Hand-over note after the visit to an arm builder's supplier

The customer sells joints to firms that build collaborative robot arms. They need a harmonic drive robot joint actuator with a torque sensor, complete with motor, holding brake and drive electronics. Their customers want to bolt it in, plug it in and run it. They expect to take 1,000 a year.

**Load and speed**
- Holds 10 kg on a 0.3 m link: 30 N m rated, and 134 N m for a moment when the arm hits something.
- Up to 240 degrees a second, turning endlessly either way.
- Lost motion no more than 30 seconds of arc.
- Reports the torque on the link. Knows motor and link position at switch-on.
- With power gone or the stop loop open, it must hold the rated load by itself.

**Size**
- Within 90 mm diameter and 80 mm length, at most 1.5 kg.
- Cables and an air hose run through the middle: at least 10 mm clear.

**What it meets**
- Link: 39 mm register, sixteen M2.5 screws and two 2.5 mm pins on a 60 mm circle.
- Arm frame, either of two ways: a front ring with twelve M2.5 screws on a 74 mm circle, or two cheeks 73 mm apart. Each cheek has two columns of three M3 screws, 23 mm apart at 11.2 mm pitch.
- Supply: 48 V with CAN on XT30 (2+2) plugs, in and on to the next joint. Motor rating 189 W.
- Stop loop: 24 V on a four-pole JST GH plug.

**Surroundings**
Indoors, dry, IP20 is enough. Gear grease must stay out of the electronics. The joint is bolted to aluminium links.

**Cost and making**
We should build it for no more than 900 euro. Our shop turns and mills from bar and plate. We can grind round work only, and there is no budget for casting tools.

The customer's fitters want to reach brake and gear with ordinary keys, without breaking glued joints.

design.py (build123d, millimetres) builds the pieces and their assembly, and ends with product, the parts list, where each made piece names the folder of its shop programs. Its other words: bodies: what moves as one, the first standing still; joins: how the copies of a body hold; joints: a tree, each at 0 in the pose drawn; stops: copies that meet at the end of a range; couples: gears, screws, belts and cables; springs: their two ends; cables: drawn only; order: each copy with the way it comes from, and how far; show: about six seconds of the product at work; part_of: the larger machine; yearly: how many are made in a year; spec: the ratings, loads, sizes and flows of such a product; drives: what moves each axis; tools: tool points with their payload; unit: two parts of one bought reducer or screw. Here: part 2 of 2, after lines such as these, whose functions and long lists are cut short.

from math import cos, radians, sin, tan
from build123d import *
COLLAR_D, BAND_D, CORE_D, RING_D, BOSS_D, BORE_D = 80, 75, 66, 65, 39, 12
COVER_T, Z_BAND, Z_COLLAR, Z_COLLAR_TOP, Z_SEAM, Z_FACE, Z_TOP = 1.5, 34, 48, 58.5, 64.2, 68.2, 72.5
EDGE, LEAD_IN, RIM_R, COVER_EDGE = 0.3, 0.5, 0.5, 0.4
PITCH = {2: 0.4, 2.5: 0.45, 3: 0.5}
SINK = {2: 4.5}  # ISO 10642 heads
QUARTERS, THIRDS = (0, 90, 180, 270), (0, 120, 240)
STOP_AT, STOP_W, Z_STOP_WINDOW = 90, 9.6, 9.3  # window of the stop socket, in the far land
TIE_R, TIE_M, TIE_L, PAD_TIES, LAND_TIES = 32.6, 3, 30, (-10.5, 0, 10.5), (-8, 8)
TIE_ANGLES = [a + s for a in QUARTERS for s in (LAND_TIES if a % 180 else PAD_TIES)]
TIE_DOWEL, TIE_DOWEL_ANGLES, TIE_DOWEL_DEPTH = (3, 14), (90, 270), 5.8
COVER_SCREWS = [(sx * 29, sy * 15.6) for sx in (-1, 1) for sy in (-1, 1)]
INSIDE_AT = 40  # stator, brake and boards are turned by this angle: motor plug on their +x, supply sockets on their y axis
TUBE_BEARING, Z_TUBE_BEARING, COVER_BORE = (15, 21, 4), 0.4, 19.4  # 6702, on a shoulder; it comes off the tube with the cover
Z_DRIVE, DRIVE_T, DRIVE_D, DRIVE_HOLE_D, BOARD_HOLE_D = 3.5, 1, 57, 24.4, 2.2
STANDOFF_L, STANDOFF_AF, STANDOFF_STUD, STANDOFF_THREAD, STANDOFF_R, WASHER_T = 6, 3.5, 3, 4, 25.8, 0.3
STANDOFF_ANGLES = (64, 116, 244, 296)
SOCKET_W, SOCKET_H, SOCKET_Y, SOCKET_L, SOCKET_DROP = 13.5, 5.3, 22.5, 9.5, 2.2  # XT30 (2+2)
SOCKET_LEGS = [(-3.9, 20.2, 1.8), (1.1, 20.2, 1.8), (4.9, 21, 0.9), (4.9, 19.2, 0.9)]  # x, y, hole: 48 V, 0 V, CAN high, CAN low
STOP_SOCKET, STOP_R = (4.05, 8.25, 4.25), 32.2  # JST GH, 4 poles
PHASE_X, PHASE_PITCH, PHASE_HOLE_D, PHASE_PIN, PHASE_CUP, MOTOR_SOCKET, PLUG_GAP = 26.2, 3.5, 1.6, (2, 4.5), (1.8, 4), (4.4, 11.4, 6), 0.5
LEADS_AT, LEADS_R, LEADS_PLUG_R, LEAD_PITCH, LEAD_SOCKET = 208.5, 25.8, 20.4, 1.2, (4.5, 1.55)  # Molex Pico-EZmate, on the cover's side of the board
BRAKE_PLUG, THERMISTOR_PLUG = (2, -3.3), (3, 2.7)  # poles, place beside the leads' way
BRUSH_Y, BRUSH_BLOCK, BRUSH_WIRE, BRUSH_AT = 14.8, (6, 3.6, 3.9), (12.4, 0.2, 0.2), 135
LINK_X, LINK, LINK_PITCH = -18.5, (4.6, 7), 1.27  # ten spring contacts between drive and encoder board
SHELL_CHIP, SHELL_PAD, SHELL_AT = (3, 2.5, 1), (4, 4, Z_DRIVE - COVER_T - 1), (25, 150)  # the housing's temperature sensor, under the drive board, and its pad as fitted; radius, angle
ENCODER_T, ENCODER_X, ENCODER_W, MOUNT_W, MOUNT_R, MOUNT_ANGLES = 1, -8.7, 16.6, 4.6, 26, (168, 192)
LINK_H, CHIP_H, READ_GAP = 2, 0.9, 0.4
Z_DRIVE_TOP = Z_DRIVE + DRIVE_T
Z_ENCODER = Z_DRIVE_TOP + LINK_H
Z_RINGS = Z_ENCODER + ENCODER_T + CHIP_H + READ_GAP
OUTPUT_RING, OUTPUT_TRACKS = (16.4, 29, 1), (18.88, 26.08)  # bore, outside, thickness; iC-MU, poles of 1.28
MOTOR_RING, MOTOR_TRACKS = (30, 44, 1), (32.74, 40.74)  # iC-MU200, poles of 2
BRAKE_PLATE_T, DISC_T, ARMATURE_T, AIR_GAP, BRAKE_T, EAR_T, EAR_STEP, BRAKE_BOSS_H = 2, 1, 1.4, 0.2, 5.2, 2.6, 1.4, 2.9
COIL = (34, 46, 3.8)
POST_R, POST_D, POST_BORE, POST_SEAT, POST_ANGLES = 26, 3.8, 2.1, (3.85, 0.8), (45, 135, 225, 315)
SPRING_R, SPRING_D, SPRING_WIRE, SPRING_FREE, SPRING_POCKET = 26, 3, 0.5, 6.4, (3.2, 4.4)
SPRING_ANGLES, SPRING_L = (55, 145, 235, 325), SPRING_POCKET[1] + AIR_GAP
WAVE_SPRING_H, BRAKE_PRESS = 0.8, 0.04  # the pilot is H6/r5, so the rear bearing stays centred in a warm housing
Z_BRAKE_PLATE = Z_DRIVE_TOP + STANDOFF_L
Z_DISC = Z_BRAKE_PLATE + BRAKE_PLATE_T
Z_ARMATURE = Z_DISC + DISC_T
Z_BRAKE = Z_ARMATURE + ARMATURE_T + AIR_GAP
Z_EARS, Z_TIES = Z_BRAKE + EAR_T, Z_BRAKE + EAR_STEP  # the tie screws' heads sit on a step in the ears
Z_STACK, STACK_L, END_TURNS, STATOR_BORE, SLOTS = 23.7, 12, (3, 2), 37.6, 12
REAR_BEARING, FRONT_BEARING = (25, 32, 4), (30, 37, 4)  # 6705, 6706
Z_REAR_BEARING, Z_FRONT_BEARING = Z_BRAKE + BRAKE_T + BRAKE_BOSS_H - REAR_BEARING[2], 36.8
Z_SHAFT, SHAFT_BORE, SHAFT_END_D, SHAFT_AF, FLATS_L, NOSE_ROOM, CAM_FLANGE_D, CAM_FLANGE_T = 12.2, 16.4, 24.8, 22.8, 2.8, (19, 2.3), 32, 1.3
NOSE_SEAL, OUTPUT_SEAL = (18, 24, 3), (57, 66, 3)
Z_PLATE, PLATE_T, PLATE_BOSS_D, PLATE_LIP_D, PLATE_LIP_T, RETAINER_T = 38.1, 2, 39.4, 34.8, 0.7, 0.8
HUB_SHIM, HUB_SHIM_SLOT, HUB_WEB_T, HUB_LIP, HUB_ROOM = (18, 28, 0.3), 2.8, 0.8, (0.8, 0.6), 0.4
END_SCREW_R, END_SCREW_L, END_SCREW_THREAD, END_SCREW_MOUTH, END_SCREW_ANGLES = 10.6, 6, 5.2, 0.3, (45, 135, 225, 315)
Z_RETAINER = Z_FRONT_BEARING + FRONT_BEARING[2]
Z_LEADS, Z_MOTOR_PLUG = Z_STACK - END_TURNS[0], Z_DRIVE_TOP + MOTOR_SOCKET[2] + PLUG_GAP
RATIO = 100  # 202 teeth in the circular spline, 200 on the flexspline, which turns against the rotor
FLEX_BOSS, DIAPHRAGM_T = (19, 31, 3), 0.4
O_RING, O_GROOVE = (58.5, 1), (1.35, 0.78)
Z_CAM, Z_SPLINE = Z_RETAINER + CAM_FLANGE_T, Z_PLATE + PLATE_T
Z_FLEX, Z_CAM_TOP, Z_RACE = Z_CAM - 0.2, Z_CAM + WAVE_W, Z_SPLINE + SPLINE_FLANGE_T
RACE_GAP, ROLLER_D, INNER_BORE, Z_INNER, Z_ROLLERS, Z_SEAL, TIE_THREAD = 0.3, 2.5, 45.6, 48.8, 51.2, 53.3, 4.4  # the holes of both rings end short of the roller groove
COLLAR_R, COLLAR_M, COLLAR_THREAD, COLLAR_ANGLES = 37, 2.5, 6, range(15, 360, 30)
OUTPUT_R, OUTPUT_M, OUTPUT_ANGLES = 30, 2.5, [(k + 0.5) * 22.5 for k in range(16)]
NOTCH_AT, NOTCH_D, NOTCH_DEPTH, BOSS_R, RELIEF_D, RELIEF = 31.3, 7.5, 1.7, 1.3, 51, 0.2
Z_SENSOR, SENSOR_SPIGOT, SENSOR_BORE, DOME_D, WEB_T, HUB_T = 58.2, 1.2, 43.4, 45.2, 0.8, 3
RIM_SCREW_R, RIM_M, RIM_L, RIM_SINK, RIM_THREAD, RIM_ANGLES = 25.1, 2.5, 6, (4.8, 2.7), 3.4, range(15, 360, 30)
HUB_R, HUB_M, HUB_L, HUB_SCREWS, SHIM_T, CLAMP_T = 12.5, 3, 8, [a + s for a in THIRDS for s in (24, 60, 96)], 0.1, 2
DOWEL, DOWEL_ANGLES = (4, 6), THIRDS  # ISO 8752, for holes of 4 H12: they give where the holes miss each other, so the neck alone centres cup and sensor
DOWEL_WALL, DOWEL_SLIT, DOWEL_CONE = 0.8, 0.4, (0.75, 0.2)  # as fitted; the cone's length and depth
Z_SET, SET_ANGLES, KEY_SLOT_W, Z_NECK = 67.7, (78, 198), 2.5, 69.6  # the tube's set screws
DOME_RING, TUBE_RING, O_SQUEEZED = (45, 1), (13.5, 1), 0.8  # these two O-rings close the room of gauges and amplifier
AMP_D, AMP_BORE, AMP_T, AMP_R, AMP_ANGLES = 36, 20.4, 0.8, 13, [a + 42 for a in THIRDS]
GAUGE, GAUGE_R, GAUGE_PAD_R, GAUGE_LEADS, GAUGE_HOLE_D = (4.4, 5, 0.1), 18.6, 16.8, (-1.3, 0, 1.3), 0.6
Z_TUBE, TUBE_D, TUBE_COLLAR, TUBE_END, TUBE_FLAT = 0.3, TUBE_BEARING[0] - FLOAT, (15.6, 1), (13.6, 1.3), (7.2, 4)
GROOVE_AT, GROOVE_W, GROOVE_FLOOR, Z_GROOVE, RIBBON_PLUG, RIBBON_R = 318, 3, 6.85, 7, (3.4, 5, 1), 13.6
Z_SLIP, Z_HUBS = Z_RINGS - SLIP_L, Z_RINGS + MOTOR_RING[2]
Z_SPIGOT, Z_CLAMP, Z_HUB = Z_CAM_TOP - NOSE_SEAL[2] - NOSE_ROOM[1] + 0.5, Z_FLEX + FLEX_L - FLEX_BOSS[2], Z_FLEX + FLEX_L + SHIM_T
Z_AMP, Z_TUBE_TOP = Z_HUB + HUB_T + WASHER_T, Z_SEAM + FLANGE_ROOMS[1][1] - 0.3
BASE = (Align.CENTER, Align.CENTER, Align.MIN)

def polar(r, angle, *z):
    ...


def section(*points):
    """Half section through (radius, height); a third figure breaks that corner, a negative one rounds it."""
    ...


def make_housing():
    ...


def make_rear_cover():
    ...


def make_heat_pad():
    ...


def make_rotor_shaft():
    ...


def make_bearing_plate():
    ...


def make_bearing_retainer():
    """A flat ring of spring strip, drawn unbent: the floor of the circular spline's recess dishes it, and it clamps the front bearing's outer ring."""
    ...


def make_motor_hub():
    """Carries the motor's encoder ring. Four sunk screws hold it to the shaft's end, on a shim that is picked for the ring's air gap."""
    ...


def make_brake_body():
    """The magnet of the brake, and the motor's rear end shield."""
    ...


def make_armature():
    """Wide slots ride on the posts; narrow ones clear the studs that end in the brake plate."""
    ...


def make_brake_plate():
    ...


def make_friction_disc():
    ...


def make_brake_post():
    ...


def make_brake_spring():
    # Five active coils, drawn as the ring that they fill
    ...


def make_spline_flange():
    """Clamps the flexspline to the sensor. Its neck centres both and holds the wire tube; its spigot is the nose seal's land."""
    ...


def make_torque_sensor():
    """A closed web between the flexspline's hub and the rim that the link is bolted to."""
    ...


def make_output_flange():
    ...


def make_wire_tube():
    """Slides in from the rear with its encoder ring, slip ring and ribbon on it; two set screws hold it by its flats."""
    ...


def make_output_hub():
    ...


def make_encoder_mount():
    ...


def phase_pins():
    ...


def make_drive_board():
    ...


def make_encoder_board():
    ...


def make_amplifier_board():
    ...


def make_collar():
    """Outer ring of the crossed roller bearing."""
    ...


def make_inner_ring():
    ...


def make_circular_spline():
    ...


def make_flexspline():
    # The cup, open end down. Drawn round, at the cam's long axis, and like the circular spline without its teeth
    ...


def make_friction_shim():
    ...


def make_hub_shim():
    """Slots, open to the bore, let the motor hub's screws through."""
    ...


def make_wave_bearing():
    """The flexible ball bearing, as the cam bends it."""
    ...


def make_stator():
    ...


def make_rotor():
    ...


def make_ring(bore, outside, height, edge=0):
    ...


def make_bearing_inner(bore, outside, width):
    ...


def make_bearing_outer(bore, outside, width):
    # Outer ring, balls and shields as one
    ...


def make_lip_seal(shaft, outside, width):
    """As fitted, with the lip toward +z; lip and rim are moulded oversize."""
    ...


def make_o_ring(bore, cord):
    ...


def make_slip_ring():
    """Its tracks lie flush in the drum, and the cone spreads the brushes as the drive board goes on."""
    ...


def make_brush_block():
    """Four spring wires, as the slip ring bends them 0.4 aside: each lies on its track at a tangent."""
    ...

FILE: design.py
def make_supply_socket():
    """Lies in a notch of the drive board, whose top is z = 0, with its mouth toward +y."""
    middle, mouth = SOCKET_H / 2 - SOCKET_DROP, Plane.XZ.offset(-SOCKET_Y - SOCKET_L)
    with BuildPart() as socket:
        with BuildSketch(mouth):
            with Locations((0, middle)):
                RectangleRounded(SOCKET_W, SOCKET_H, 0.6)
        extrude(amount=SOCKET_L)
        with BuildSketch(mouth) as key:
            with Locations((0, middle)):
                Rectangle(SOCKET_W - 1.4, SOCKET_H - 1.4)
            chamfer(key.vertices().group_by(Axis.X)[0], 1.1)
            with Locations(*[(x, middle) for x, _, _ in SOCKET_LEGS[:2]]):
                Circle(1, mode=Mode.SUBTRACT)
            with Locations(*[(SOCKET_LEGS[2][0] - 0.4, middle + s) for s in (-1, 1)]):
                Circle(0.35, mode=Mode.SUBTRACT)
        extrude(amount=6, mode=Mode.SUBTRACT)
        with Locations((0, SOCKET_Y, 0)):
            Box(SOCKET_W - 1.4, 4, 2, align=(Align.CENTER, Align.MAX, Align.MIN))
        for x, y, d in SOCKET_LEGS:
            with Locations((x, y, -DRIVE_T - 0.4)):
                Cylinder(d / 2 - 0.1, DRIVE_T + 0.4, align=BASE)
    return socket.part


def make_motor_plug():
    """Stands stiff on the ring that joins the coils, so the stator's key brings it in line with its socket."""
    (width, length, _), (pin, reach) = MOTOR_SOCKET, PHASE_PIN
    with BuildPart() as plug:
        with BuildSketch():
            SlotOverall(length, width, rotation=90)
        extrude(amount=Z_LEADS - Z_MOTOR_PLUG)
        with BuildSketch():
            with Locations(*[(0, y) for _, y in phase_pins()]):
                Circle(pin / 2)
        extrude(amount=-reach)
        chamfer(plug.edges().group_by(Axis.Z)[0], LEAD_IN)
        with Locations(*[(0, y, Z_LEADS - Z_MOTOR_PLUG) for _, y in phase_pins()]):  # the ends of the winding are soldered into these cups
            Hole(PHASE_CUP[0] / 2, PHASE_CUP[1])
    return plug.part


def make_motor_socket():
    (width, length, height), (pin, reach) = MOTOR_SOCKET, PHASE_PIN
    with BuildPart() as socket:
        with BuildSketch():
            SlotOverall(length, width, rotation=90)
        extrude(amount=height)
        with Locations(*[(0, y, height) for _, y in phase_pins()]):
            CounterSinkHole(pin / 2, pin / 2 + LEAD_IN, reach, counter_sink_angle=90)
        with Locations(*[(0, y, -DRIVE_T - 0.4) for _, y in phase_pins()]):
            Cylinder(PHASE_HOLE_D / 2 - 0.1, DRIVE_T + 0.4, align=BASE)
    return socket.part


def make_lead_plug(poles):
    """Pressed into its socket from above; the leads leave toward +x."""
    with BuildPart() as plug:
        with Locations((0.3, 0, 0.35)):
            Box(LEAD_SOCKET[0] - 0.6, poles * LEAD_PITCH + 0.6, LEAD_SOCKET[1] - 0.35, align=BASE)
    return plug.part


def make_lead_socket(poles):
    with BuildPart() as socket:
        Box(LEAD_SOCKET[0], poles * LEAD_PITCH + 1.8, LEAD_SOCKET[1], align=BASE)
        add(make_lead_plug(poles), mode=Mode.SUBTRACT)
    return socket.part


def make_stop_socket():
    """With its mouth toward +x."""
    depth, width, height = STOP_SOCKET
    with BuildPart() as socket:
        Box(*STOP_SOCKET, align=BASE)
        with Locations((0.4, 0, 0.6)):
            Box(depth - 0.8, width - 2, height - 1.4, align=BASE, mode=Mode.SUBTRACT)
    return socket.part


def make_block(length, width, height):
    with BuildPart() as block:
        Box(length, width, height, align=BASE)
    return block.part


def make_standoff():
    with BuildPart() as standoff:
        with BuildSketch():
            RegularPolygon(STANDOFF_AF / 2, 6, major_radius=False, rotation=30)
        extrude(amount=STANDOFF_L)
        Cylinder(2 / 2, STANDOFF_L + STANDOFF_STUD, align=BASE)
        Cylinder(2 / 2, STANDOFF_THREAD, align=BASE, mode=Mode.SUBTRACT)
    return standoff.part


def make_screw(m, length, head, key, recess):
    """head: its half section from the axis round to the shank; key: across the socket's flats, or 0 for a cross."""
    top = head[0][1]
    with BuildPart() as screw:
        revolve(section(*head, (m / 2, -length, 0.11 * m), (0, -length)), Axis.Z)
        with BuildSketch(Plane.XY.offset(top)):
            if key:
                RegularPolygon(key / 2, 6, major_radius=False)
            else:
                Rectangle(m, m / 4)
                Rectangle(m / 4, m)
        extrude(amount=-recess, mode=Mode.SUBTRACT)
    return screw.part


def make_cap_screw(m, length):
    d, key = {2.5: (4.5, 2), 3: (5.5, 2.5)}[m]
    return make_screw(m, length, [(0, m), (d / 2, m, m / 12), (d / 2, 0), (m / 2, 0)], key, 0.55 * m)


def make_sunk_screw(m, length):
    return make_screw(m, length, [(0, 0), (SINK[m] / 2, 0), (m / 2, (m - SINK[m]) / 2)], 1.3, 0.44 * m)


def make_button_screw(length):
    return make_screw(2.5, length, [(0, 1.4), (1, 1.4), (1.8, 1.05), (2.35, 0.3), (2.35, 0), (1.25, 0)], 1.5, 0.85)


def make_pan_screw(length):
    return make_screw(2, length, [(0, 1.6), (2, 1.6, -0.9), (2, 0), (1, 0)], 0, 0.9)


def make_set_screw(length):
    return make_screw(2, length, [(0, 0), (1, 0)], 0.9, 0.8)


def make_dowel(d, length):
    with BuildPart() as dowel:
        revolve(section((0, 0), (d / 2, 0, d / 10), (d / 2, length, d / 10), (0, length)), Axis.Z)
    return dowel.part


def make_spring_dowel(d, length):
    """As its holes close it. The slit faces +y, along the bolt circle, where the pin is stiffest against the torque."""
    r, (cone, depth) = d / 2, DOWEL_CONE
    with BuildPart() as dowel:
        revolve(section((r - DOWEL_WALL, 0), (r - depth, 0), (r, cone), (r, length - cone), (r - depth, length), (r - DOWEL_WALL, length)), Axis.Z)
        Box(DOWEL_SLIT, d, length, align=(Align.CENTER, Align.MIN, Align.MIN), mode=Mode.SUBTRACT)
    return dowel.part


def inside(z):
    """The frame of brake and boards at that height."""
    return Location((0, 0, z), (0, 0, INSIDE_AT))


def circle_of(piece, r, angles, z, turn=0, down=False):
    """Copies on a circle; down: a screw that goes in from the rear."""
    return [Rot(0, 0, a + turn) * Pos(r, 0, z) * Rot(180 * down, 0, 0) * piece for a in angles]


if __name__ == "__main__":
    o_ring, socket, cover_screw = make_o_ring(*O_RING), make_supply_socket(), make_sunk_screw(2, 6)
    brake_plug, thermistor_plug = (inside(Z_DRIVE) * Rot(0, 0, LEADS_AT) * Location((LEADS_PLUG_R, y, 0), (180, 0, 0)) for _, y in (BRAKE_PLUG, THERMISTOR_PLUG))
    assembly = Compound(children=[
        Location() * make_housing(),  # Housing-1
        Location() * make_rear_cover(),  # Rear cover-1
        *[Location((x, y, 0), (180, 0, 0)) * cover_screw for x, y in COVER_SCREWS],  # Cover screw
        inside(COVER_T) * make_heat_pad(),  # Heat pad-1
        *circle_of(make_block(*SHELL_PAD), SHELL_AT[0], [SHELL_AT[1]], COVER_T, INSIDE_AT),  # Sensor pad
        *circle_of(make_block(*SHELL_CHIP), SHELL_AT[0], [SHELL_AT[1]], Z_DRIVE - SHELL_CHIP[2], INSIDE_AT),  # Housing sensor
        inside(Z_STACK) * make_stator(),  # Stator-1
        inside(Z_MOTOR_PLUG) * Pos(PHASE_X, 0, 0) * make_motor_plug(),  # Motor plug-1
        Pos(0, 0, Z_STACK) * make_rotor(),  # Rotor-1
        Pos(0, 0, Z_SHAFT) * make_rotor_shaft(),  # Rotor shaft-1
        Pos(0, 0, Z_PLATE) * make_bearing_plate(),  # Bearing plate-1
        *circle_of(make_dowel(*TIE_DOWEL), TIE_R, TIE_DOWEL_ANGLES, Z_PLATE - TIE_DOWEL_DEPTH),  # Tie dowel
        Pos(0, 0, Z_FRONT_BEARING) * make_bearing_inner(*FRONT_BEARING),  # Front bearing inner-1
        Pos(0, 0, Z_FRONT_BEARING) * make_bearing_outer(*FRONT_BEARING),  # Front bearing outer-1
        Pos(0, 0, Z_RETAINER) * make_bearing_retainer(),  # Bearing retainer-1
        Pos(0, 0, Z_REAR_BEARING) * make_bearing_inner(*REAR_BEARING),  # Rear bearing inner-1
        Pos(0, 0, Z_REAR_BEARING) * make_bearing_outer(*REAR_BEARING),  # Rear bearing outer-1
        Pos(0, 0, Z_REAR_BEARING - WAVE_SPRING_H) * make_ring(REAR_BEARING[1] - 3, REAR_BEARING[1] - 0.2, WAVE_SPRING_H),  # Wave spring-1
        Pos(0, 0, Z_CAM) * make_wave_bearing(),  # Wave generator bearing-1
        Pos(0, 0, Z_CAM_TOP - NOSE_SEAL[2]) * make_lip_seal(*NOSE_SEAL),  # Nose seal-1
        Pos(0, 0, Z_SPLINE) * make_circular_spline(),  # Circular spline-1
        *[Pos(0, 0, z) * o_ring for z in (Z_SPLINE + O_GROOVE[1] / 2, Z_RACE - O_GROOVE[1] / 2)],  # O-ring
        Pos(0, 0, Z_RACE) * make_collar(),  # Collar-1
        Pos(0, 0, Z_INNER) * make_inner_ring(),  # Bearing inner ring-1
        Location((0, 0, Z_SEAL + OUTPUT_SEAL[2]), (180, 0, 0)) * make_lip_seal(*OUTPUT_SEAL),  # Output seal-1
        Pos(0, 0, Z_FLEX) * make_flexspline(),  # Flexspline-1
        Pos(0, 0, Z_CLAMP) * make_spline_flange(),  # Spline flange-1
        Pos(0, 0, Z_HUB - SHIM_T) * make_friction_shim(),  # Friction shim-1
        *circle_of(make_spring_dowel(*DOWEL), HUB_R, DOWEL_ANGLES, Z_HUB + HUB_T - DOWEL[1]),  # Dowel
        *circle_of(make_cap_screw(HUB_M, HUB_L), HUB_R, HUB_SCREWS, Z_CLAMP - CLAMP_T, down=True),  # Hub screw
        Pos(0, 0, Z_SENSOR) * make_torque_sensor(),  # Torque sensor-1
        *circle_of(make_cap_screw(RIM_M, RIM_L), RIM_SCREW_R, RIM_ANGLES, Z_SEAM - RIM_SINK[1]),  # Rim screw
        *circle_of(make_block(*GAUGE), GAUGE_R, QUARTERS, Z_HUB + WEB_T),  # Strain gauge

        *circle_of(make_ring(2.2, 5, WASHER_T), AMP_R, AMP_ANGLES, Z_HUB + HUB_T),  # Board washer
        Pos(0, 0, Z_AMP) * make_amplifier_board(),  # Amplifier board-1
        *circle_of(make_block(*RIBBON_PLUG), RIBBON_R, [GROOVE_AT], Z_AMP + AMP_T),  # Ribbon socket
        *circle_of(make_pan_screw(3), AMP_R, AMP_ANGLES, Z_AMP + AMP_T),  # Amplifier screw
        Pos(0, 0, Z_SEAM + O_GROOVE[0] / 2) * make_o_ring(*DOME_RING),  # Sensor O-ring-1
        Pos(0, 0, Z_TUBE_TOP - TUBE_END[1] / 2) * make_o_ring(*TUBE_RING),  # Tube O-ring-1
        Pos(0, 0, Z_SEAM) * make_output_flange(),  # Output flange-1
        *circle_of(make_button_screw(6), OUTPUT_R, QUARTERS, Z_FACE - NOTCH_DEPTH),  # Flange screw
        Location((0, 0, Z_TUBE), (0, 0, GROOVE_AT)) * make_wire_tube(),  # Wire tube-1
        *circle_of(Rot(0, 90, 0) * make_set_screw(2), TUBE_FLAT[0] + 2, SET_ANGLES, Z_SET),  # Set screw
        inside(Z_BRAKE) * make_brake_body(),  # Brake body-1
        inside(Z_BRAKE + 0.2) * make_ring(COIL[0] + 0.1, COIL[1] - 0.1, COIL[2] - 0.2),  # Brake coil-1
        *circle_of(make_cap_screw(TIE_M, TIE_L), TIE_R, TIE_ANGLES, Z_TIES, down=True),  # Tie screw
        *circle_of(make_brake_spring(), SPRING_R, SPRING_ANGLES, Z_BRAKE - AIR_GAP, INSIDE_AT),  # Brake spring
        *circle_of(make_brake_post(), POST_R, POST_ANGLES, Z_DISC, INSIDE_AT),  # Brake post
        inside(Z_ARMATURE) * make_armature(),  # Armature-1
        Pos(0, 0, Z_DISC) * make_friction_disc(),  # Friction disc-1
        inside(Z_BRAKE_PLATE) * make_brake_plate(),  # Brake plate-1
        *circle_of(make_sunk_screw(2, 8), POST_R, POST_ANGLES, Z_BRAKE_PLATE, INSIDE_AT, down=True),  # Brake screw
        Pos(0, 0, Z_SHAFT - HUB_SHIM[2]) * make_hub_shim(),  # Hub shim-1
        Pos(0, 0, Z_HUBS) * make_motor_hub(),  # Motor hub-1
        *circle_of(make_sunk_screw(2, END_SCREW_L), END_SCREW_R, END_SCREW_ANGLES, Z_HUBS + HUB_WEB_T + HUB_ROOM, down=True),  # Motor hub screw
        Pos(0, 0, Z_RINGS) * make_ring(*MOTOR_RING, 0.15),  # Motor encoder ring-1
        Pos(0, 0, Z_HUBS) * make_output_hub(),  # Output hub-1
        Pos(0, 0, Z_RINGS) * make_ring(*OUTPUT_RING, 0.15),  # Output encoder ring-1
        Pos(0, 0, Z_SLIP) * make_slip_ring(),  # Slip ring-1
        inside(Z_ENCODER + ENCODER_T) * make_encoder_mount(),  # Encoder mount-1
        inside(Z_ENCODER) * make_encoder_board(),  # Encoder board-1
        *circle_of(make_pan_screw(6), MOUNT_R, MOUNT_ANGLES, Z_ENCODER, INSIDE_AT, down=True),  # Encoder screw
        *circle_of(make_standoff(), STANDOFF_R, STANDOFF_ANGLES, Z_DRIVE_TOP, INSIDE_AT),  # Standoff
        inside(Z_DRIVE) * make_drive_board(),  # Drive board-1
        *[inside(Z_DRIVE_TOP) * Rot(0, 0, a) * socket for a in (0, 180)],  # Supply socket
        *circle_of(make_stop_socket(), STOP_R, [STOP_AT], Z_DRIVE_TOP),  # Stop socket
        inside(Z_DRIVE_TOP) * Pos(PHASE_X, 0, 0) * make_motor_socket(),  # Motor socket-1
        brake_plug * make_lead_socket(BRAKE_PLUG[0]),  # Brake socket-1
        brake_plug * make_lead_plug(BRAKE_PLUG[0]),  # Brake plug-1
        thermistor_plug * make_lead_socket(THERMISTOR_PLUG[0]),  # Thermistor socket-1
        thermistor_plug * make_lead_plug(THERMISTOR_PLUG[0]),  # Thermistor plug-1
        inside(Z_DRIVE_TOP) * Pos(LINK_X, 0, 0) * make_block(*LINK, LINK_H),  # Link socket-1
        inside(Z_DRIVE_TOP) * Pos(0, BRUSH_Y, 0) * make_brush_block(),  # Brush block-1
        *circle_of(make_pan_screw(4), STANDOFF_R, STANDOFF_ANGLES, Z_DRIVE, INSIDE_AT, down=True),  # Board screw
        Pos(0, 0, Z_TUBE_BEARING) * make_bearing_inner(*TUBE_BEARING),  # Tube bearing inner-1
        Pos(0, 0, Z_TUBE_BEARING) * make_bearing_outer(*TUBE_BEARING),  # Tube bearing outer-1
    ])


def copies(name, count):
    return [f"{name}-{k + 1}" for k in range(count)]


def made(name, material, finish, **more):
    return {name: {"folder": name.lower().replace(" ", "_"), "material": material, "finish": finish, **more}}


def bought(what, material, finish, grams, **more):
    return {"bought": what, "material": material, "finish": finish, "grams": grams, **more}


def threads(m, r, angles, start, end, male=False):
    return [{"male": male, "d": m, "pitch": PITCH[m], "from": polar(r, a, start), "to": polar(r, a, end)} for a in angles]


def put(names, way, travel):
    """A step of the assembly, from the front (1) or from the rear (-1)."""
    return {"put": [names] if isinstance(names, str) else names, "from": [0, 0, way], "travel": travel}


def group(name, first, *steps):
    return {"group": name, "steps": [{"put": [first] if isinstance(first, str) else first}, *steps]}


def turned(x, y, z, angle=INSIDE_AT):
    return list(Vector(x, y, z).rotate(Axis.Z, angle))


GEAR = "strain wave reducer set, cup type, size 17, high torque, ratio 100, 31 N m rated, 143 N m momentary, picked to the class of the cam"
MOTOR = "frameless torque motor 60 x 17, 48 V 189 W, 0.6 N m, with NTC thermistor"
ROLLER_BEARING = "crossed roller bearing 45.6 x 80 x 15.6, preloaded"
MOTOR_PLUGS = "3-pole plug and socket, 3.5 mm pitch, 15 A, 30 A peak"
BRAKE_PLUGS, THERMISTOR_PLUGS = (f"Molex Pico-EZmate {poles}-pole keyed plug and socket, 50 V 2 A" for poles, _ in (BRAKE_PLUG, THERMISTOR_PLUG))
UP, DOWN, AXIS = [0, 0, 1], [0, 0, -1], {"at": [0, 0, Z_ROLLERS], "axis": [0, 0, 1]}
Z_LEADS_PLUG, LEADS_WAY, LEADS_BEND = Z_DRIVE - 0.9, INSIDE_AT + LEADS_AT, 2


def to_lead_plug(y, end):
    """A thin lead's way down the notches, across to its plug's side, round the drive board's edge and into the plug."""
    return [*[["housing", turned(LEADS_R, side, z, LEADS_WAY), DOWN] for side, z in ((y, Z_BRAKE), (y, Z_BRAKE_PLATE), (end, Z_LEADS_PLUG + LEADS_BEND))],
            *[["housing", turned(r, end, Z_LEADS_PLUG, LEADS_WAY), polar(-1, LEADS_WAY, 0)] for r in (LEADS_R - LEADS_BEND, LEADS_PLUG_R + LEAD_SOCKET[0] / 2)]]


product = {
    "name": "Harmonic drive robot joint actuator with torque sensor",
    "yearly": 1000,
    "part_of": "robot arm",
    "pieces": {
        **made("Housing", "aluminium 6061-T6", "aluminium"),
        **made("Rear cover", "aluminium 6061-T6", "aluminium"),
        **made("Output flange", "aluminium 7075-T6", "aluminium"),
        **made("Torque sensor", "alloy steel 42CrMo4", "steel"),
        **made("Spline flange", "alloy steel 42CrMo4", "steel"),
        **made("Wire tube", "aluminium 6061-T6", "aluminium"),
        **made("Rotor shaft", "alloy steel 42CrMo4", "steel"),
        **made("Bearing plate", "aluminium 7075-T6", "aluminium"),
        **made("Bearing retainer", "stainless spring steel 301", "stainless steel", flexible=True),
        **made("Brake body", "mild steel S235", "zinc steel"),
        **made("Armature", "steel DC01", "blackened steel"),
        **made("Brake plate", "steel DC01", "blackened steel"),
        **made("Friction disc", "phenolic laminate", "#6b4a2b plastic"),
        **made("Brake post", "stainless steel 303", "stainless steel"),
        **made("Brake spring", "spring steel", "steel"),
        **made("Motor hub", "free-cutting steel 11SMnPb30", "blackened steel"),
        **made("Output hub", "free-cutting steel 11SMnPb30", "blackened steel"),
        **made("Encoder mount", "aluminium 6061-T6", "aluminium"),
        **made("Heat pad", "silicone", "#7f9fc4 rubber"),
        **made("Drive board", "FR4", "green"),
        **made("Encoder board", "FR4", "green"),
        **made("Amplifier board", "FR4", "green"),  # board and gauges get a cover coat against damp, which is not drawn
        "Stator": bought(MOTOR, "copper", "copper", 165),
        "Rotor": bought(MOTOR, "steel", "nickel", 45),
        "Flexspline": bought(GEAR, "steel", "steel", 21),
        "Circular spline": bought(GEAR, "steel", "steel", 90),
        "Wave generator bearing": bought(GEAR, "steel", "steel", 20),
        "Collar": bought(ROLLER_BEARING, "steel", "steel", 210, threads=threads(TIE_M, TIE_R, TIE_ANGLES, 0, TIE_THREAD)
                         + threads(COLLAR_M, COLLAR_R, COLLAR_ANGLES, Z_COLLAR_TOP - Z_RACE, Z_COLLAR_TOP - Z_RACE - COLLAR_THREAD)),
        "Bearing inner ring": bought(ROLLER_BEARING, "steel", "steel", 67, threads=threads(RIM_M, RIM_SCREW_R, RIM_ANGLES, Z_SENSOR - Z_INNER, Z_SENSOR - Z_INNER - RIM_THREAD)),
        "Front bearing inner": bought("ball bearing 6706-2RS, 30 x 37 x 4", "steel", "steel", 3.5),  # its seals close the gear's grease room toward the motor
        "Front bearing outer": bought("ball bearing 6706-2RS, 30 x 37 x 4", "steel", "steel", 4.8),
        "Rear bearing inner": bought("ball bearing 6705-2RS, 25 x 32 x 4", "steel", "steel", 3),
        "Rear bearing outer": bought("ball bearing 6705-2RS, 25 x 32 x 4", "steel", "steel", 4),
        "Tube bearing inner": bought("ball bearing 6702-2RS, 15 x 21 x 4", "steel", "steel", 1.4),
        "Tube bearing outer": bought("ball bearing 6702-2RS, 15 x 21 x 4", "steel", "steel", 2),
        "Wave spring": bought("wave spring washer for a 32 mm bore, free height 1.6, 25 N at 0.8", "spring steel", "steel", 0.3, flexible=True),  # drawn without its waves
        "Hub shim": bought("etched shim ring 18 x 28 with four screw slots, picked from 0.1 to 0.5", "steel", "steel", 0.8),
        "Sensor pad": bought("silicone gap pad 4 x 4 x 1.25, squeezed to 1", "silicone", "#7f9fc4 rubber", 0.02),
        "Housing sensor": bought("analogue temperature sensor chip, SOT-23", "FR4", "black plastic", 0.01),
        "Friction shim": bought("diamond-coated friction shim 19.2 x 31 x 0.1, friction 0.5", "steel", "nickel", 0.3),
        "Nose seal": bought("lip seal 18 x 24 x 3", "rubber FKM", "#5a3324 rubber", 1),
        "Output seal": bought("lip seal 57 x 66 x 3, moulded to order", "rubber NBR", "black rubber", 3.5),
        "O-ring": {"bought": "ORING 58.5x1", "material": "rubber NBR"},
        "Sensor O-ring": {"bought": "ORING 45x1", "material": "rubber NBR"},
        "Tube O-ring": {"bought": "ORING 13.5x1", "material": "rubber NBR"},
        "Brake coil": bought("potted brake coil 16 V 4 W, 48 V to pull in", "copper", "copper", 17),
        "Motor encoder ring": bought("magnetic nonius encoder ring 30 x 44 x 1, 32 and 31 pole pairs, for iC-MU200", "ferrite", "#303030 plastic", 2.9),
        "Output encoder ring": bought("magnetic nonius encoder ring 16.4 x 29 x 1, 32 and 31 pole pairs, for iC-MU", "ferrite", "#303030 plastic", 1.6),
        "Strain gauge": bought("foil shear rosette, half bridge of two 1000 ohm grids at +45 and -45 degrees, three leads", "polyimide", "#c98a2b plastic", 0.01),
        "Slip ring": bought("slip ring rotor, 4 ways, 1 A, 15 mm bore", "brass", "gold", 1.2),
        "Brush block": bought("brush block for a slip ring, 4 gold wires, 1 A", "PBT", "black plastic", 0.3),
        "Supply socket": bought("XT30 (2+2) keyed socket, 48 V 15 A, 30 A peak, with CAN pair", "PA6", "black plastic", 1.8),
        "Stop socket": bought("JST GH 4-pole latching socket, 50 V 1 A", "PA6", "white plastic", 0.2),
        "Motor plug": bought(MOTOR_PLUGS, "PA6", "#e0b020 plastic", 1.4),
        "Motor socket": bought(MOTOR_PLUGS, "PA6", "#e0b020 plastic", 0.9),
        "Brake plug": bought(BRAKE_PLUGS, "PA6", "black plastic", 0.02),
        "Brake socket": bought(BRAKE_PLUGS, "PA6", "white plastic", 0.03),
        "Thermistor plug": bought(THERMISTOR_PLUGS, "PA6", "black plastic", 0.03),
        "Thermistor socket": bought(THERMISTOR_PLUGS, "PA6", "white plastic", 0.04),
        "Link socket": bought("one-piece spring contact connector, 10 ways, 2.5 high free and 2 fitted", "PA6", "black plastic", 0.1),
        "Ribbon socket": bought("flat cable socket, 4 ways, 0.5 mm pitch", "PA6", "white plastic", 0.05),
        "Standoff": bought("hexagon standoff M2 x 6, male and female", "brass", "brass", 0.5,
                           threads=threads(2, 0, [0], 0, STANDOFF_THREAD) + threads(2, 0, [0], STANDOFF_L, STANDOFF_L + STANDOFF_STUD, male=True)),
        # Tie, hub and rim screws are of class 12.9. Every thread is set with a thread locker that seals, and the sensor's pilots
        # and the hollows of its spring dowels with a liquid gasket; neither is drawn
        "Tie screw": {"bought": "ISO4762 M3x30"},
        "Hub screw": {"bought": "ISO4762 M3x8"},
        "Rim screw": {"bought": "ISO4762 M2.5x6"},
        "Flange screw": {"bought": "ISO7380 M2.5x6", "finish": "steel"},
        "Brake screw": {"bought": "ISO10642 M2x8"},
        "Cover screw": {"bought": "ISO10642 M2x6"},
        "Motor hub screw": {"bought": "ISO10642 M2x6"},
        "Board screw": {"bought": "ISO7045 M2x4"},
        "Encoder screw": {"bought": "ISO7045 M2x6"},
        "Amplifier screw": {"bought": "ISO7045 M2x3"},
        "Set screw": {"bought": "ISO4026 M2x2"},
        "Board washer": {"bought": "NYLON M2"},
        "Dowel": bought("slotted spring pin ISO 8752, heavy duty, 4 x 6, 4.4 to 4.6 across when free", "spring steel", "steel", 0.35),
        "Tie dowel": bought("hardened dowel pin ISO 8734, 3 m6 x 14", "steel", "steel", 0.8),
    },
    "bodies": {
        "housing": ["Housing-1"],
        "output": ["Bearing inner ring-1", "Flexspline-1", "Spline flange-1", "Friction shim-1", "Torque sensor-1", "Output flange-1", "Wire tube-1", "Amplifier board-1", "Ribbon socket-1",
                   "Output hub-1", "Output encoder ring-1", "Slip ring-1", "Tube bearing inner-1", "Sensor O-ring-1", "Tube O-ring-1", *copies("Rim screw", 12), *copies("Dowel", 3),
                   *copies("Hub screw", 9), *copies("Set screw", 2), *copies("Strain gauge", 4), *copies("Board washer", 3), *copies("Amplifier screw", 3), *copies("Flange screw", 4)],
        "rotor": ["Rotor shaft-1", "Rotor-1", "Front bearing inner-1", "Rear bearing inner-1", "Wave generator bearing-1", "Nose seal-1", "Motor hub-1", "Hub shim-1",
                  "Motor encoder ring-1", *copies("Motor hub screw", 4), "Friction disc-1"],  # the disc also slides 0.1 along the shaft's flats as the brake opens
        "armature": ["Armature-1"],
    },
    "joins": [
        ["Stator-1", "Housing-1", "press"], ["Brake body-1", "Housing-1", "press"], ["Motor plug-1", "Stator-1", "solder"],
        ["Rotor-1", "Rotor shaft-1", "glue"], ["Brake coil-1", "Brake body-1", "glue"], ["Heat pad-1", "Rear cover-1", "glue"], ["Sensor pad-1", "Rear cover-1", "glue"],
        ["Front bearing inner-1", "Rotor shaft-1", "press"], ["Rear bearing inner-1", "Rotor shaft-1", "press"], ["Tube bearing outer-1", "Rear cover-1", "press"],
        ["Wave generator bearing-1", "Rotor shaft-1", "press"],  # a light press with retaining compound, which bears the gear's thrust
        ["Nose seal-1", "Rotor shaft-1", "press"], ["Output seal-1", "Collar-1", "press"],
        ["Motor encoder ring-1", "Motor hub-1", "glue"], ["Output encoder ring-1", "Output hub-1", "glue"], ["Output hub-1", "Wire tube-1", "glue"], ["Slip ring-1", "Wire tube-1", "glue"],
        *[[dowel, part, "press"] for dowel in copies("Dowel", 3) for part in ("Torque sensor-1", "Flexspline-1")],
        *[[dowel, "Housing-1", "press"] for dowel in copies("Tie dowel", 2)],
        *[[gauge, "Torque sensor-1", "glue"] for gauge in copies("Strain gauge", 4)],
        *[[part, "Drive board-1", "solder"] for part in (*copies("Supply socket", 2), "Stop socket-1", "Motor socket-1", "Brake socket-1", "Thermistor socket-1", "Housing sensor-1", "Link socket-1", "Brush block-1")],
        ["Ribbon socket-1", "Amplifier board-1", "solder"],
    ],
    "joints": [
        {"name": "output", "type": "hinge", "on": "housing", "moves": "output", **AXIS},
        {"name": "rotor", "type": "hinge", "on": "housing", "moves": "rotor", **AXIS},
        {"name": "brake release", "type": "slide", "on": "housing", "moves": "armature", "at": [0, 0, Z_ARMATURE], "axis": UP, "range": [0, AIR_GAP]},
    ],
    "stops": [{"joint": "brake release", "at": 0, "between": ["Armature-1", "Friction disc-1"]}, {"joint": "brake release", "at": AIR_GAP, "between": ["Armature-1", "Brake body-1"]}],
    "springs": [{"copy": spring, "from": ["armature", polar(SPRING_R, a + INSIDE_AT, Z_BRAKE - AIR_GAP)], "to": ["housing", polar(SPRING_R, a + INSIDE_AT, Z_BRAKE + SPRING_POCKET[1])]}
                for spring, a in zip(copies("Brake spring", 4), SPRING_ANGLES)],
    "couples": [{"follows": "rotor", "drive": "output", "ratio": -RATIO, "between": ["Wave generator bearing-1", "Flexspline-1"], "unit": True}],
    "drives": [{"joint": "output", "by": ["Stator-1", "Rotor-1"], "rated": 30, "peak": 134, "speed": 240, "brake": True}],  # the peak is momentary; the speed is an estimate
    "tools": [{"on": "Output flange-1", "at": [0, 0, Z_TOP], "payload_kg": 10}],
    # Rails: 48 V from the robot's supply, in at one XT30 (2+2) socket and on at the other, with the CAN pair: 6.3 A rated, 15 A at most; its transistors and capacitors bear 100 V;
    #   5 V 0.5 A from the drive board's step-down converter; 3.3 V 0.5 A from its linear regulator. The fuse and the dump resistor are the supply's.
    # Motor: DRV8353 and six 100 V 50 A transistors over 2 milliohm shunts, 20 A peak, tripping from 28 A when hot; the stator's own plug meets its socket on the drive board.
    # Brake: a logic-level low-side transistor, driven at 5 V and with a diode across the coil, gives 48 V 0.75 A to pull in, then pulses to 16 V; black pair to the brake plug.
    # Thermistor: divider on an analogue input; white pair to its own plug.
    # Housing sensor: 3.3 V, on an analogue input; at 45 degrees Celsius the controller stops the joint, then switches off brake coil and bridge.
    # Both encoders: 5 V and SPI through the spring contacts between the boards.
    # Turns: the controller writes turn and angle into a ferroelectric memory every 10 degrees, and stops before the limit set over CAN.
    # Torque sensor: three leads a rosette to the amplifier board; 3.3 V and serial port through the ribbon in the wire tube, the slip ring and its brushes.
    # Stop: the robot's button opens a 24 V 5 mA loop, which comes in and goes on at the stop socket. Without it, or above 55 V on the rail, two gates
    #   switch off the bridge and the brake coil, whatever the controller does. The springs close the brake, and the motor gives back 40 V at most.
    "cables": [
        *[{"d": 1.6, "finish": "copper", "through": [["housing", turned(x, y, z), DOWN] for z in (Z_LEADS, Z_LEADS - PHASE_CUP[1])]} for x, y in phase_pins()],
        *[{"d": 0.6, "finish": "white rubber", "through": [["housing", turned(LEADS_R, y, Z_LEADS, LEADS_WAY), DOWN], *to_lead_plug(y, THERMISTOR_PLUG[1] + pole * LEAD_PITCH)]}
          for y, pole in ((0.7, -1), (1.9, 1))],
        *[{"d": 0.6, "finish": "black rubber", "through": [["housing", turned(COIL[1] / 2 - 0.1, y, Z_BRAKE + 2.8, LEADS_WAY), polar(1, LEADS_WAY, 0)], *to_lead_plug(y, BRAKE_PLUG[1] + pole * LEAD_PITCH)]}
          for y, pole in ((-0.7, 0.5), (-1.9, -0.5))],
        # A flat ribbon of four ways, 2.5 wide, potted in its groove before the tube goes in; drawn as a cord of its thickness
        {"d": 0.2, "finish": "#c98a2b plastic", "through": [*[["output", polar(GROOVE_FLOOR + 0.25, GROOVE_AT, z), UP] for z in (Z_RINGS - 1, Z_SET - 0.3)],
                                                            ["output", polar(FLEX_BOSS[0] / 2 - 0.5, GROOVE_AT, Z_AMP + 0.3), polar(1, GROOVE_AT, 1)],
                                                            *[["output", polar(RIBBON_R - RIBBON_PLUG[0] / 2 - gap, GROOVE_AT, Z_AMP + AMP_T + 0.5), polar(1, GROOVE_AT, 0)] for gap in (1, 0)]]},
        *[{"d": 0.2, "finish": "copper", "through": [["output", turned(GAUGE_PAD_R, y, z, a), UP] for z in (Z_HUB + WEB_T + GAUGE[2], Z_AMP)]} for a in QUARTERS for y in GAUGE_LEADS],
    ],
    "order": [
        {"put": ["Housing-1"]},
        group("stator", "Stator-1", put("Motor plug-1", -1, 6)),
        put("@stator", 1, 45),  # into the warmed housing
        put(copies("Tie dowel", 2), 1, 18),
        group("magnet", "Brake body-1", put("Brake coil-1", -1, 8), put("Wave spring-1", 1, 8)),
        put("@magnet", -1, 26),
        group("rotor", "Rotor shaft-1", put("Wave generator bearing-1", 1, 10), put("Nose seal-1", 1, 6), put("Bearing retainer-1", -1, 32),
              put(["Front bearing inner-1", "Front bearing outer-1"], -1, 32), put("Bearing plate-1", -1, 34), put("Rotor-1", -1, 28), put(["Rear bearing inner-1", "Rear bearing outer-1"], -1, 15)),
        put("@rotor", 1, 40),
        group("amplifier", "Amplifier board-1", put("Ribbon socket-1", 1, 4)),
        group("sensor", "Torque sensor-1", put(copies("Strain gauge", 4), 1, 4), put(copies("Dowel", 3), 1, 8), put("Friction shim-1", -1, 12), put("Flexspline-1", -1, 12),
              put("Spline flange-1", -1, 30), put(copies("Hub screw", 9), -1, 30), put(copies("Board washer", 3), 1, 4), put("@amplifier", 1, 6), put(copies("Amplifier screw", 3), 1, 6)),
        group("ring gear", "Circular spline-1", put("O-ring-1", -1, 4), put("O-ring-2", 1, 8)),
        # The splines are meshed first, and the wave generator then enters the cup's toothed end
        group("gear", ["Collar-1", "Bearing inner ring-1"], put("Output seal-1", 1, 10), put("@sensor", 1, 20), put(copies("Rim screw", 12), 1, 14), put("@ring gear", -1, 10)),
        put("@gear", 1, 12),
        put(copies("Tie screw", 10), -1, 52),
        put(copies("Brake spring", 4), -1, 22),
        put(copies("Brake post", 4), -1, 18),
        put("Armature-1", -1, 16),  # the coil, fed through its plug, holds it down until the brake plate is on
        put("Friction disc-1", -1, 15),
        put("Brake plate-1", -1, 14),
        put(copies("Brake screw", 4), -1, 20),
        group("motor encoder", "Motor hub-1", put("Motor encoder ring-1", -1, 5), put("Hub shim-1", 1, 8)),
        put("@motor encoder", -1, 20),
        put(copies("Motor hub screw", 4), -1, 20),
        group("tube", "Wire tube-1", put("Output hub-1", -1, 13), put("Output encoder ring-1", -1, 12), put("Slip ring-1", -1, 12)),
        put("@tube", -1, 74),  # up to a gauge on the brake plate, which sets the ring's air gap and the slip ring's height
        *[{"put": [screw], "from": polar(1, a, 0), "travel": 14} for screw, a in zip(copies("Set screw", 2), SET_ANGLES)],
        put(["Sensor O-ring-1", "Tube O-ring-1"], 1, 10),  # once the ribbon is plugged in
        put("Output flange-1", 1, 10),
        put(copies("Flange screw", 4), 1, 14),
        put("Encoder mount-1", -1, 12),
        put("Encoder board-1", -1, 10),
        put(copies("Encoder screw", 2), -1, 14),
        put(copies("Standoff", 4), -1, 16),
        group("drive", "Drive board-1", put([*copies("Supply socket", 2), "Stop socket-1", "Motor socket-1", "Link socket-1", "Brush block-1"], 1, 6), put(["Brake socket-1", "Thermistor socket-1", "Housing sensor-1"], -1, 4)),
        put("@drive", -1, 14),
        put(copies("Board screw", 4), -1, 10),
        put(["Brake plug-1", "Thermistor plug-1"], -1, 5),
        group("cover", "Rear cover-1", put(["Tube bearing inner-1", "Tube bearing outer-1"], 1, 6), put(["Heat pad-1", "Sensor pad-1"], 1, 6)),
        put("@cover", -1, 8),
        put(copies("Cover screw", 4), -1, 10),
    ],
    "show": [{"move": {"brake release": AIR_GAP}, "seconds": 0.3}, {"move": {"output": 225}, "seconds": 2.2}, {"move": {"output": -135}, "seconds": 2.6},
             {"move": {"output": 0}, "seconds": 1.3}, {"move": {"brake release": 0}, "seconds": 0.3}],
    "spec": {"size": [COLLAR_D, COLLAR_D, Z_TOP], "grams": 1280,
             "volts": 48, "watts": 189, "loads": [{"joint": "output", "newton_metres": 134}], "mates": [["Output flange-1", "PCD 60"], ["Collar-1", "PCD 74"]]},
}
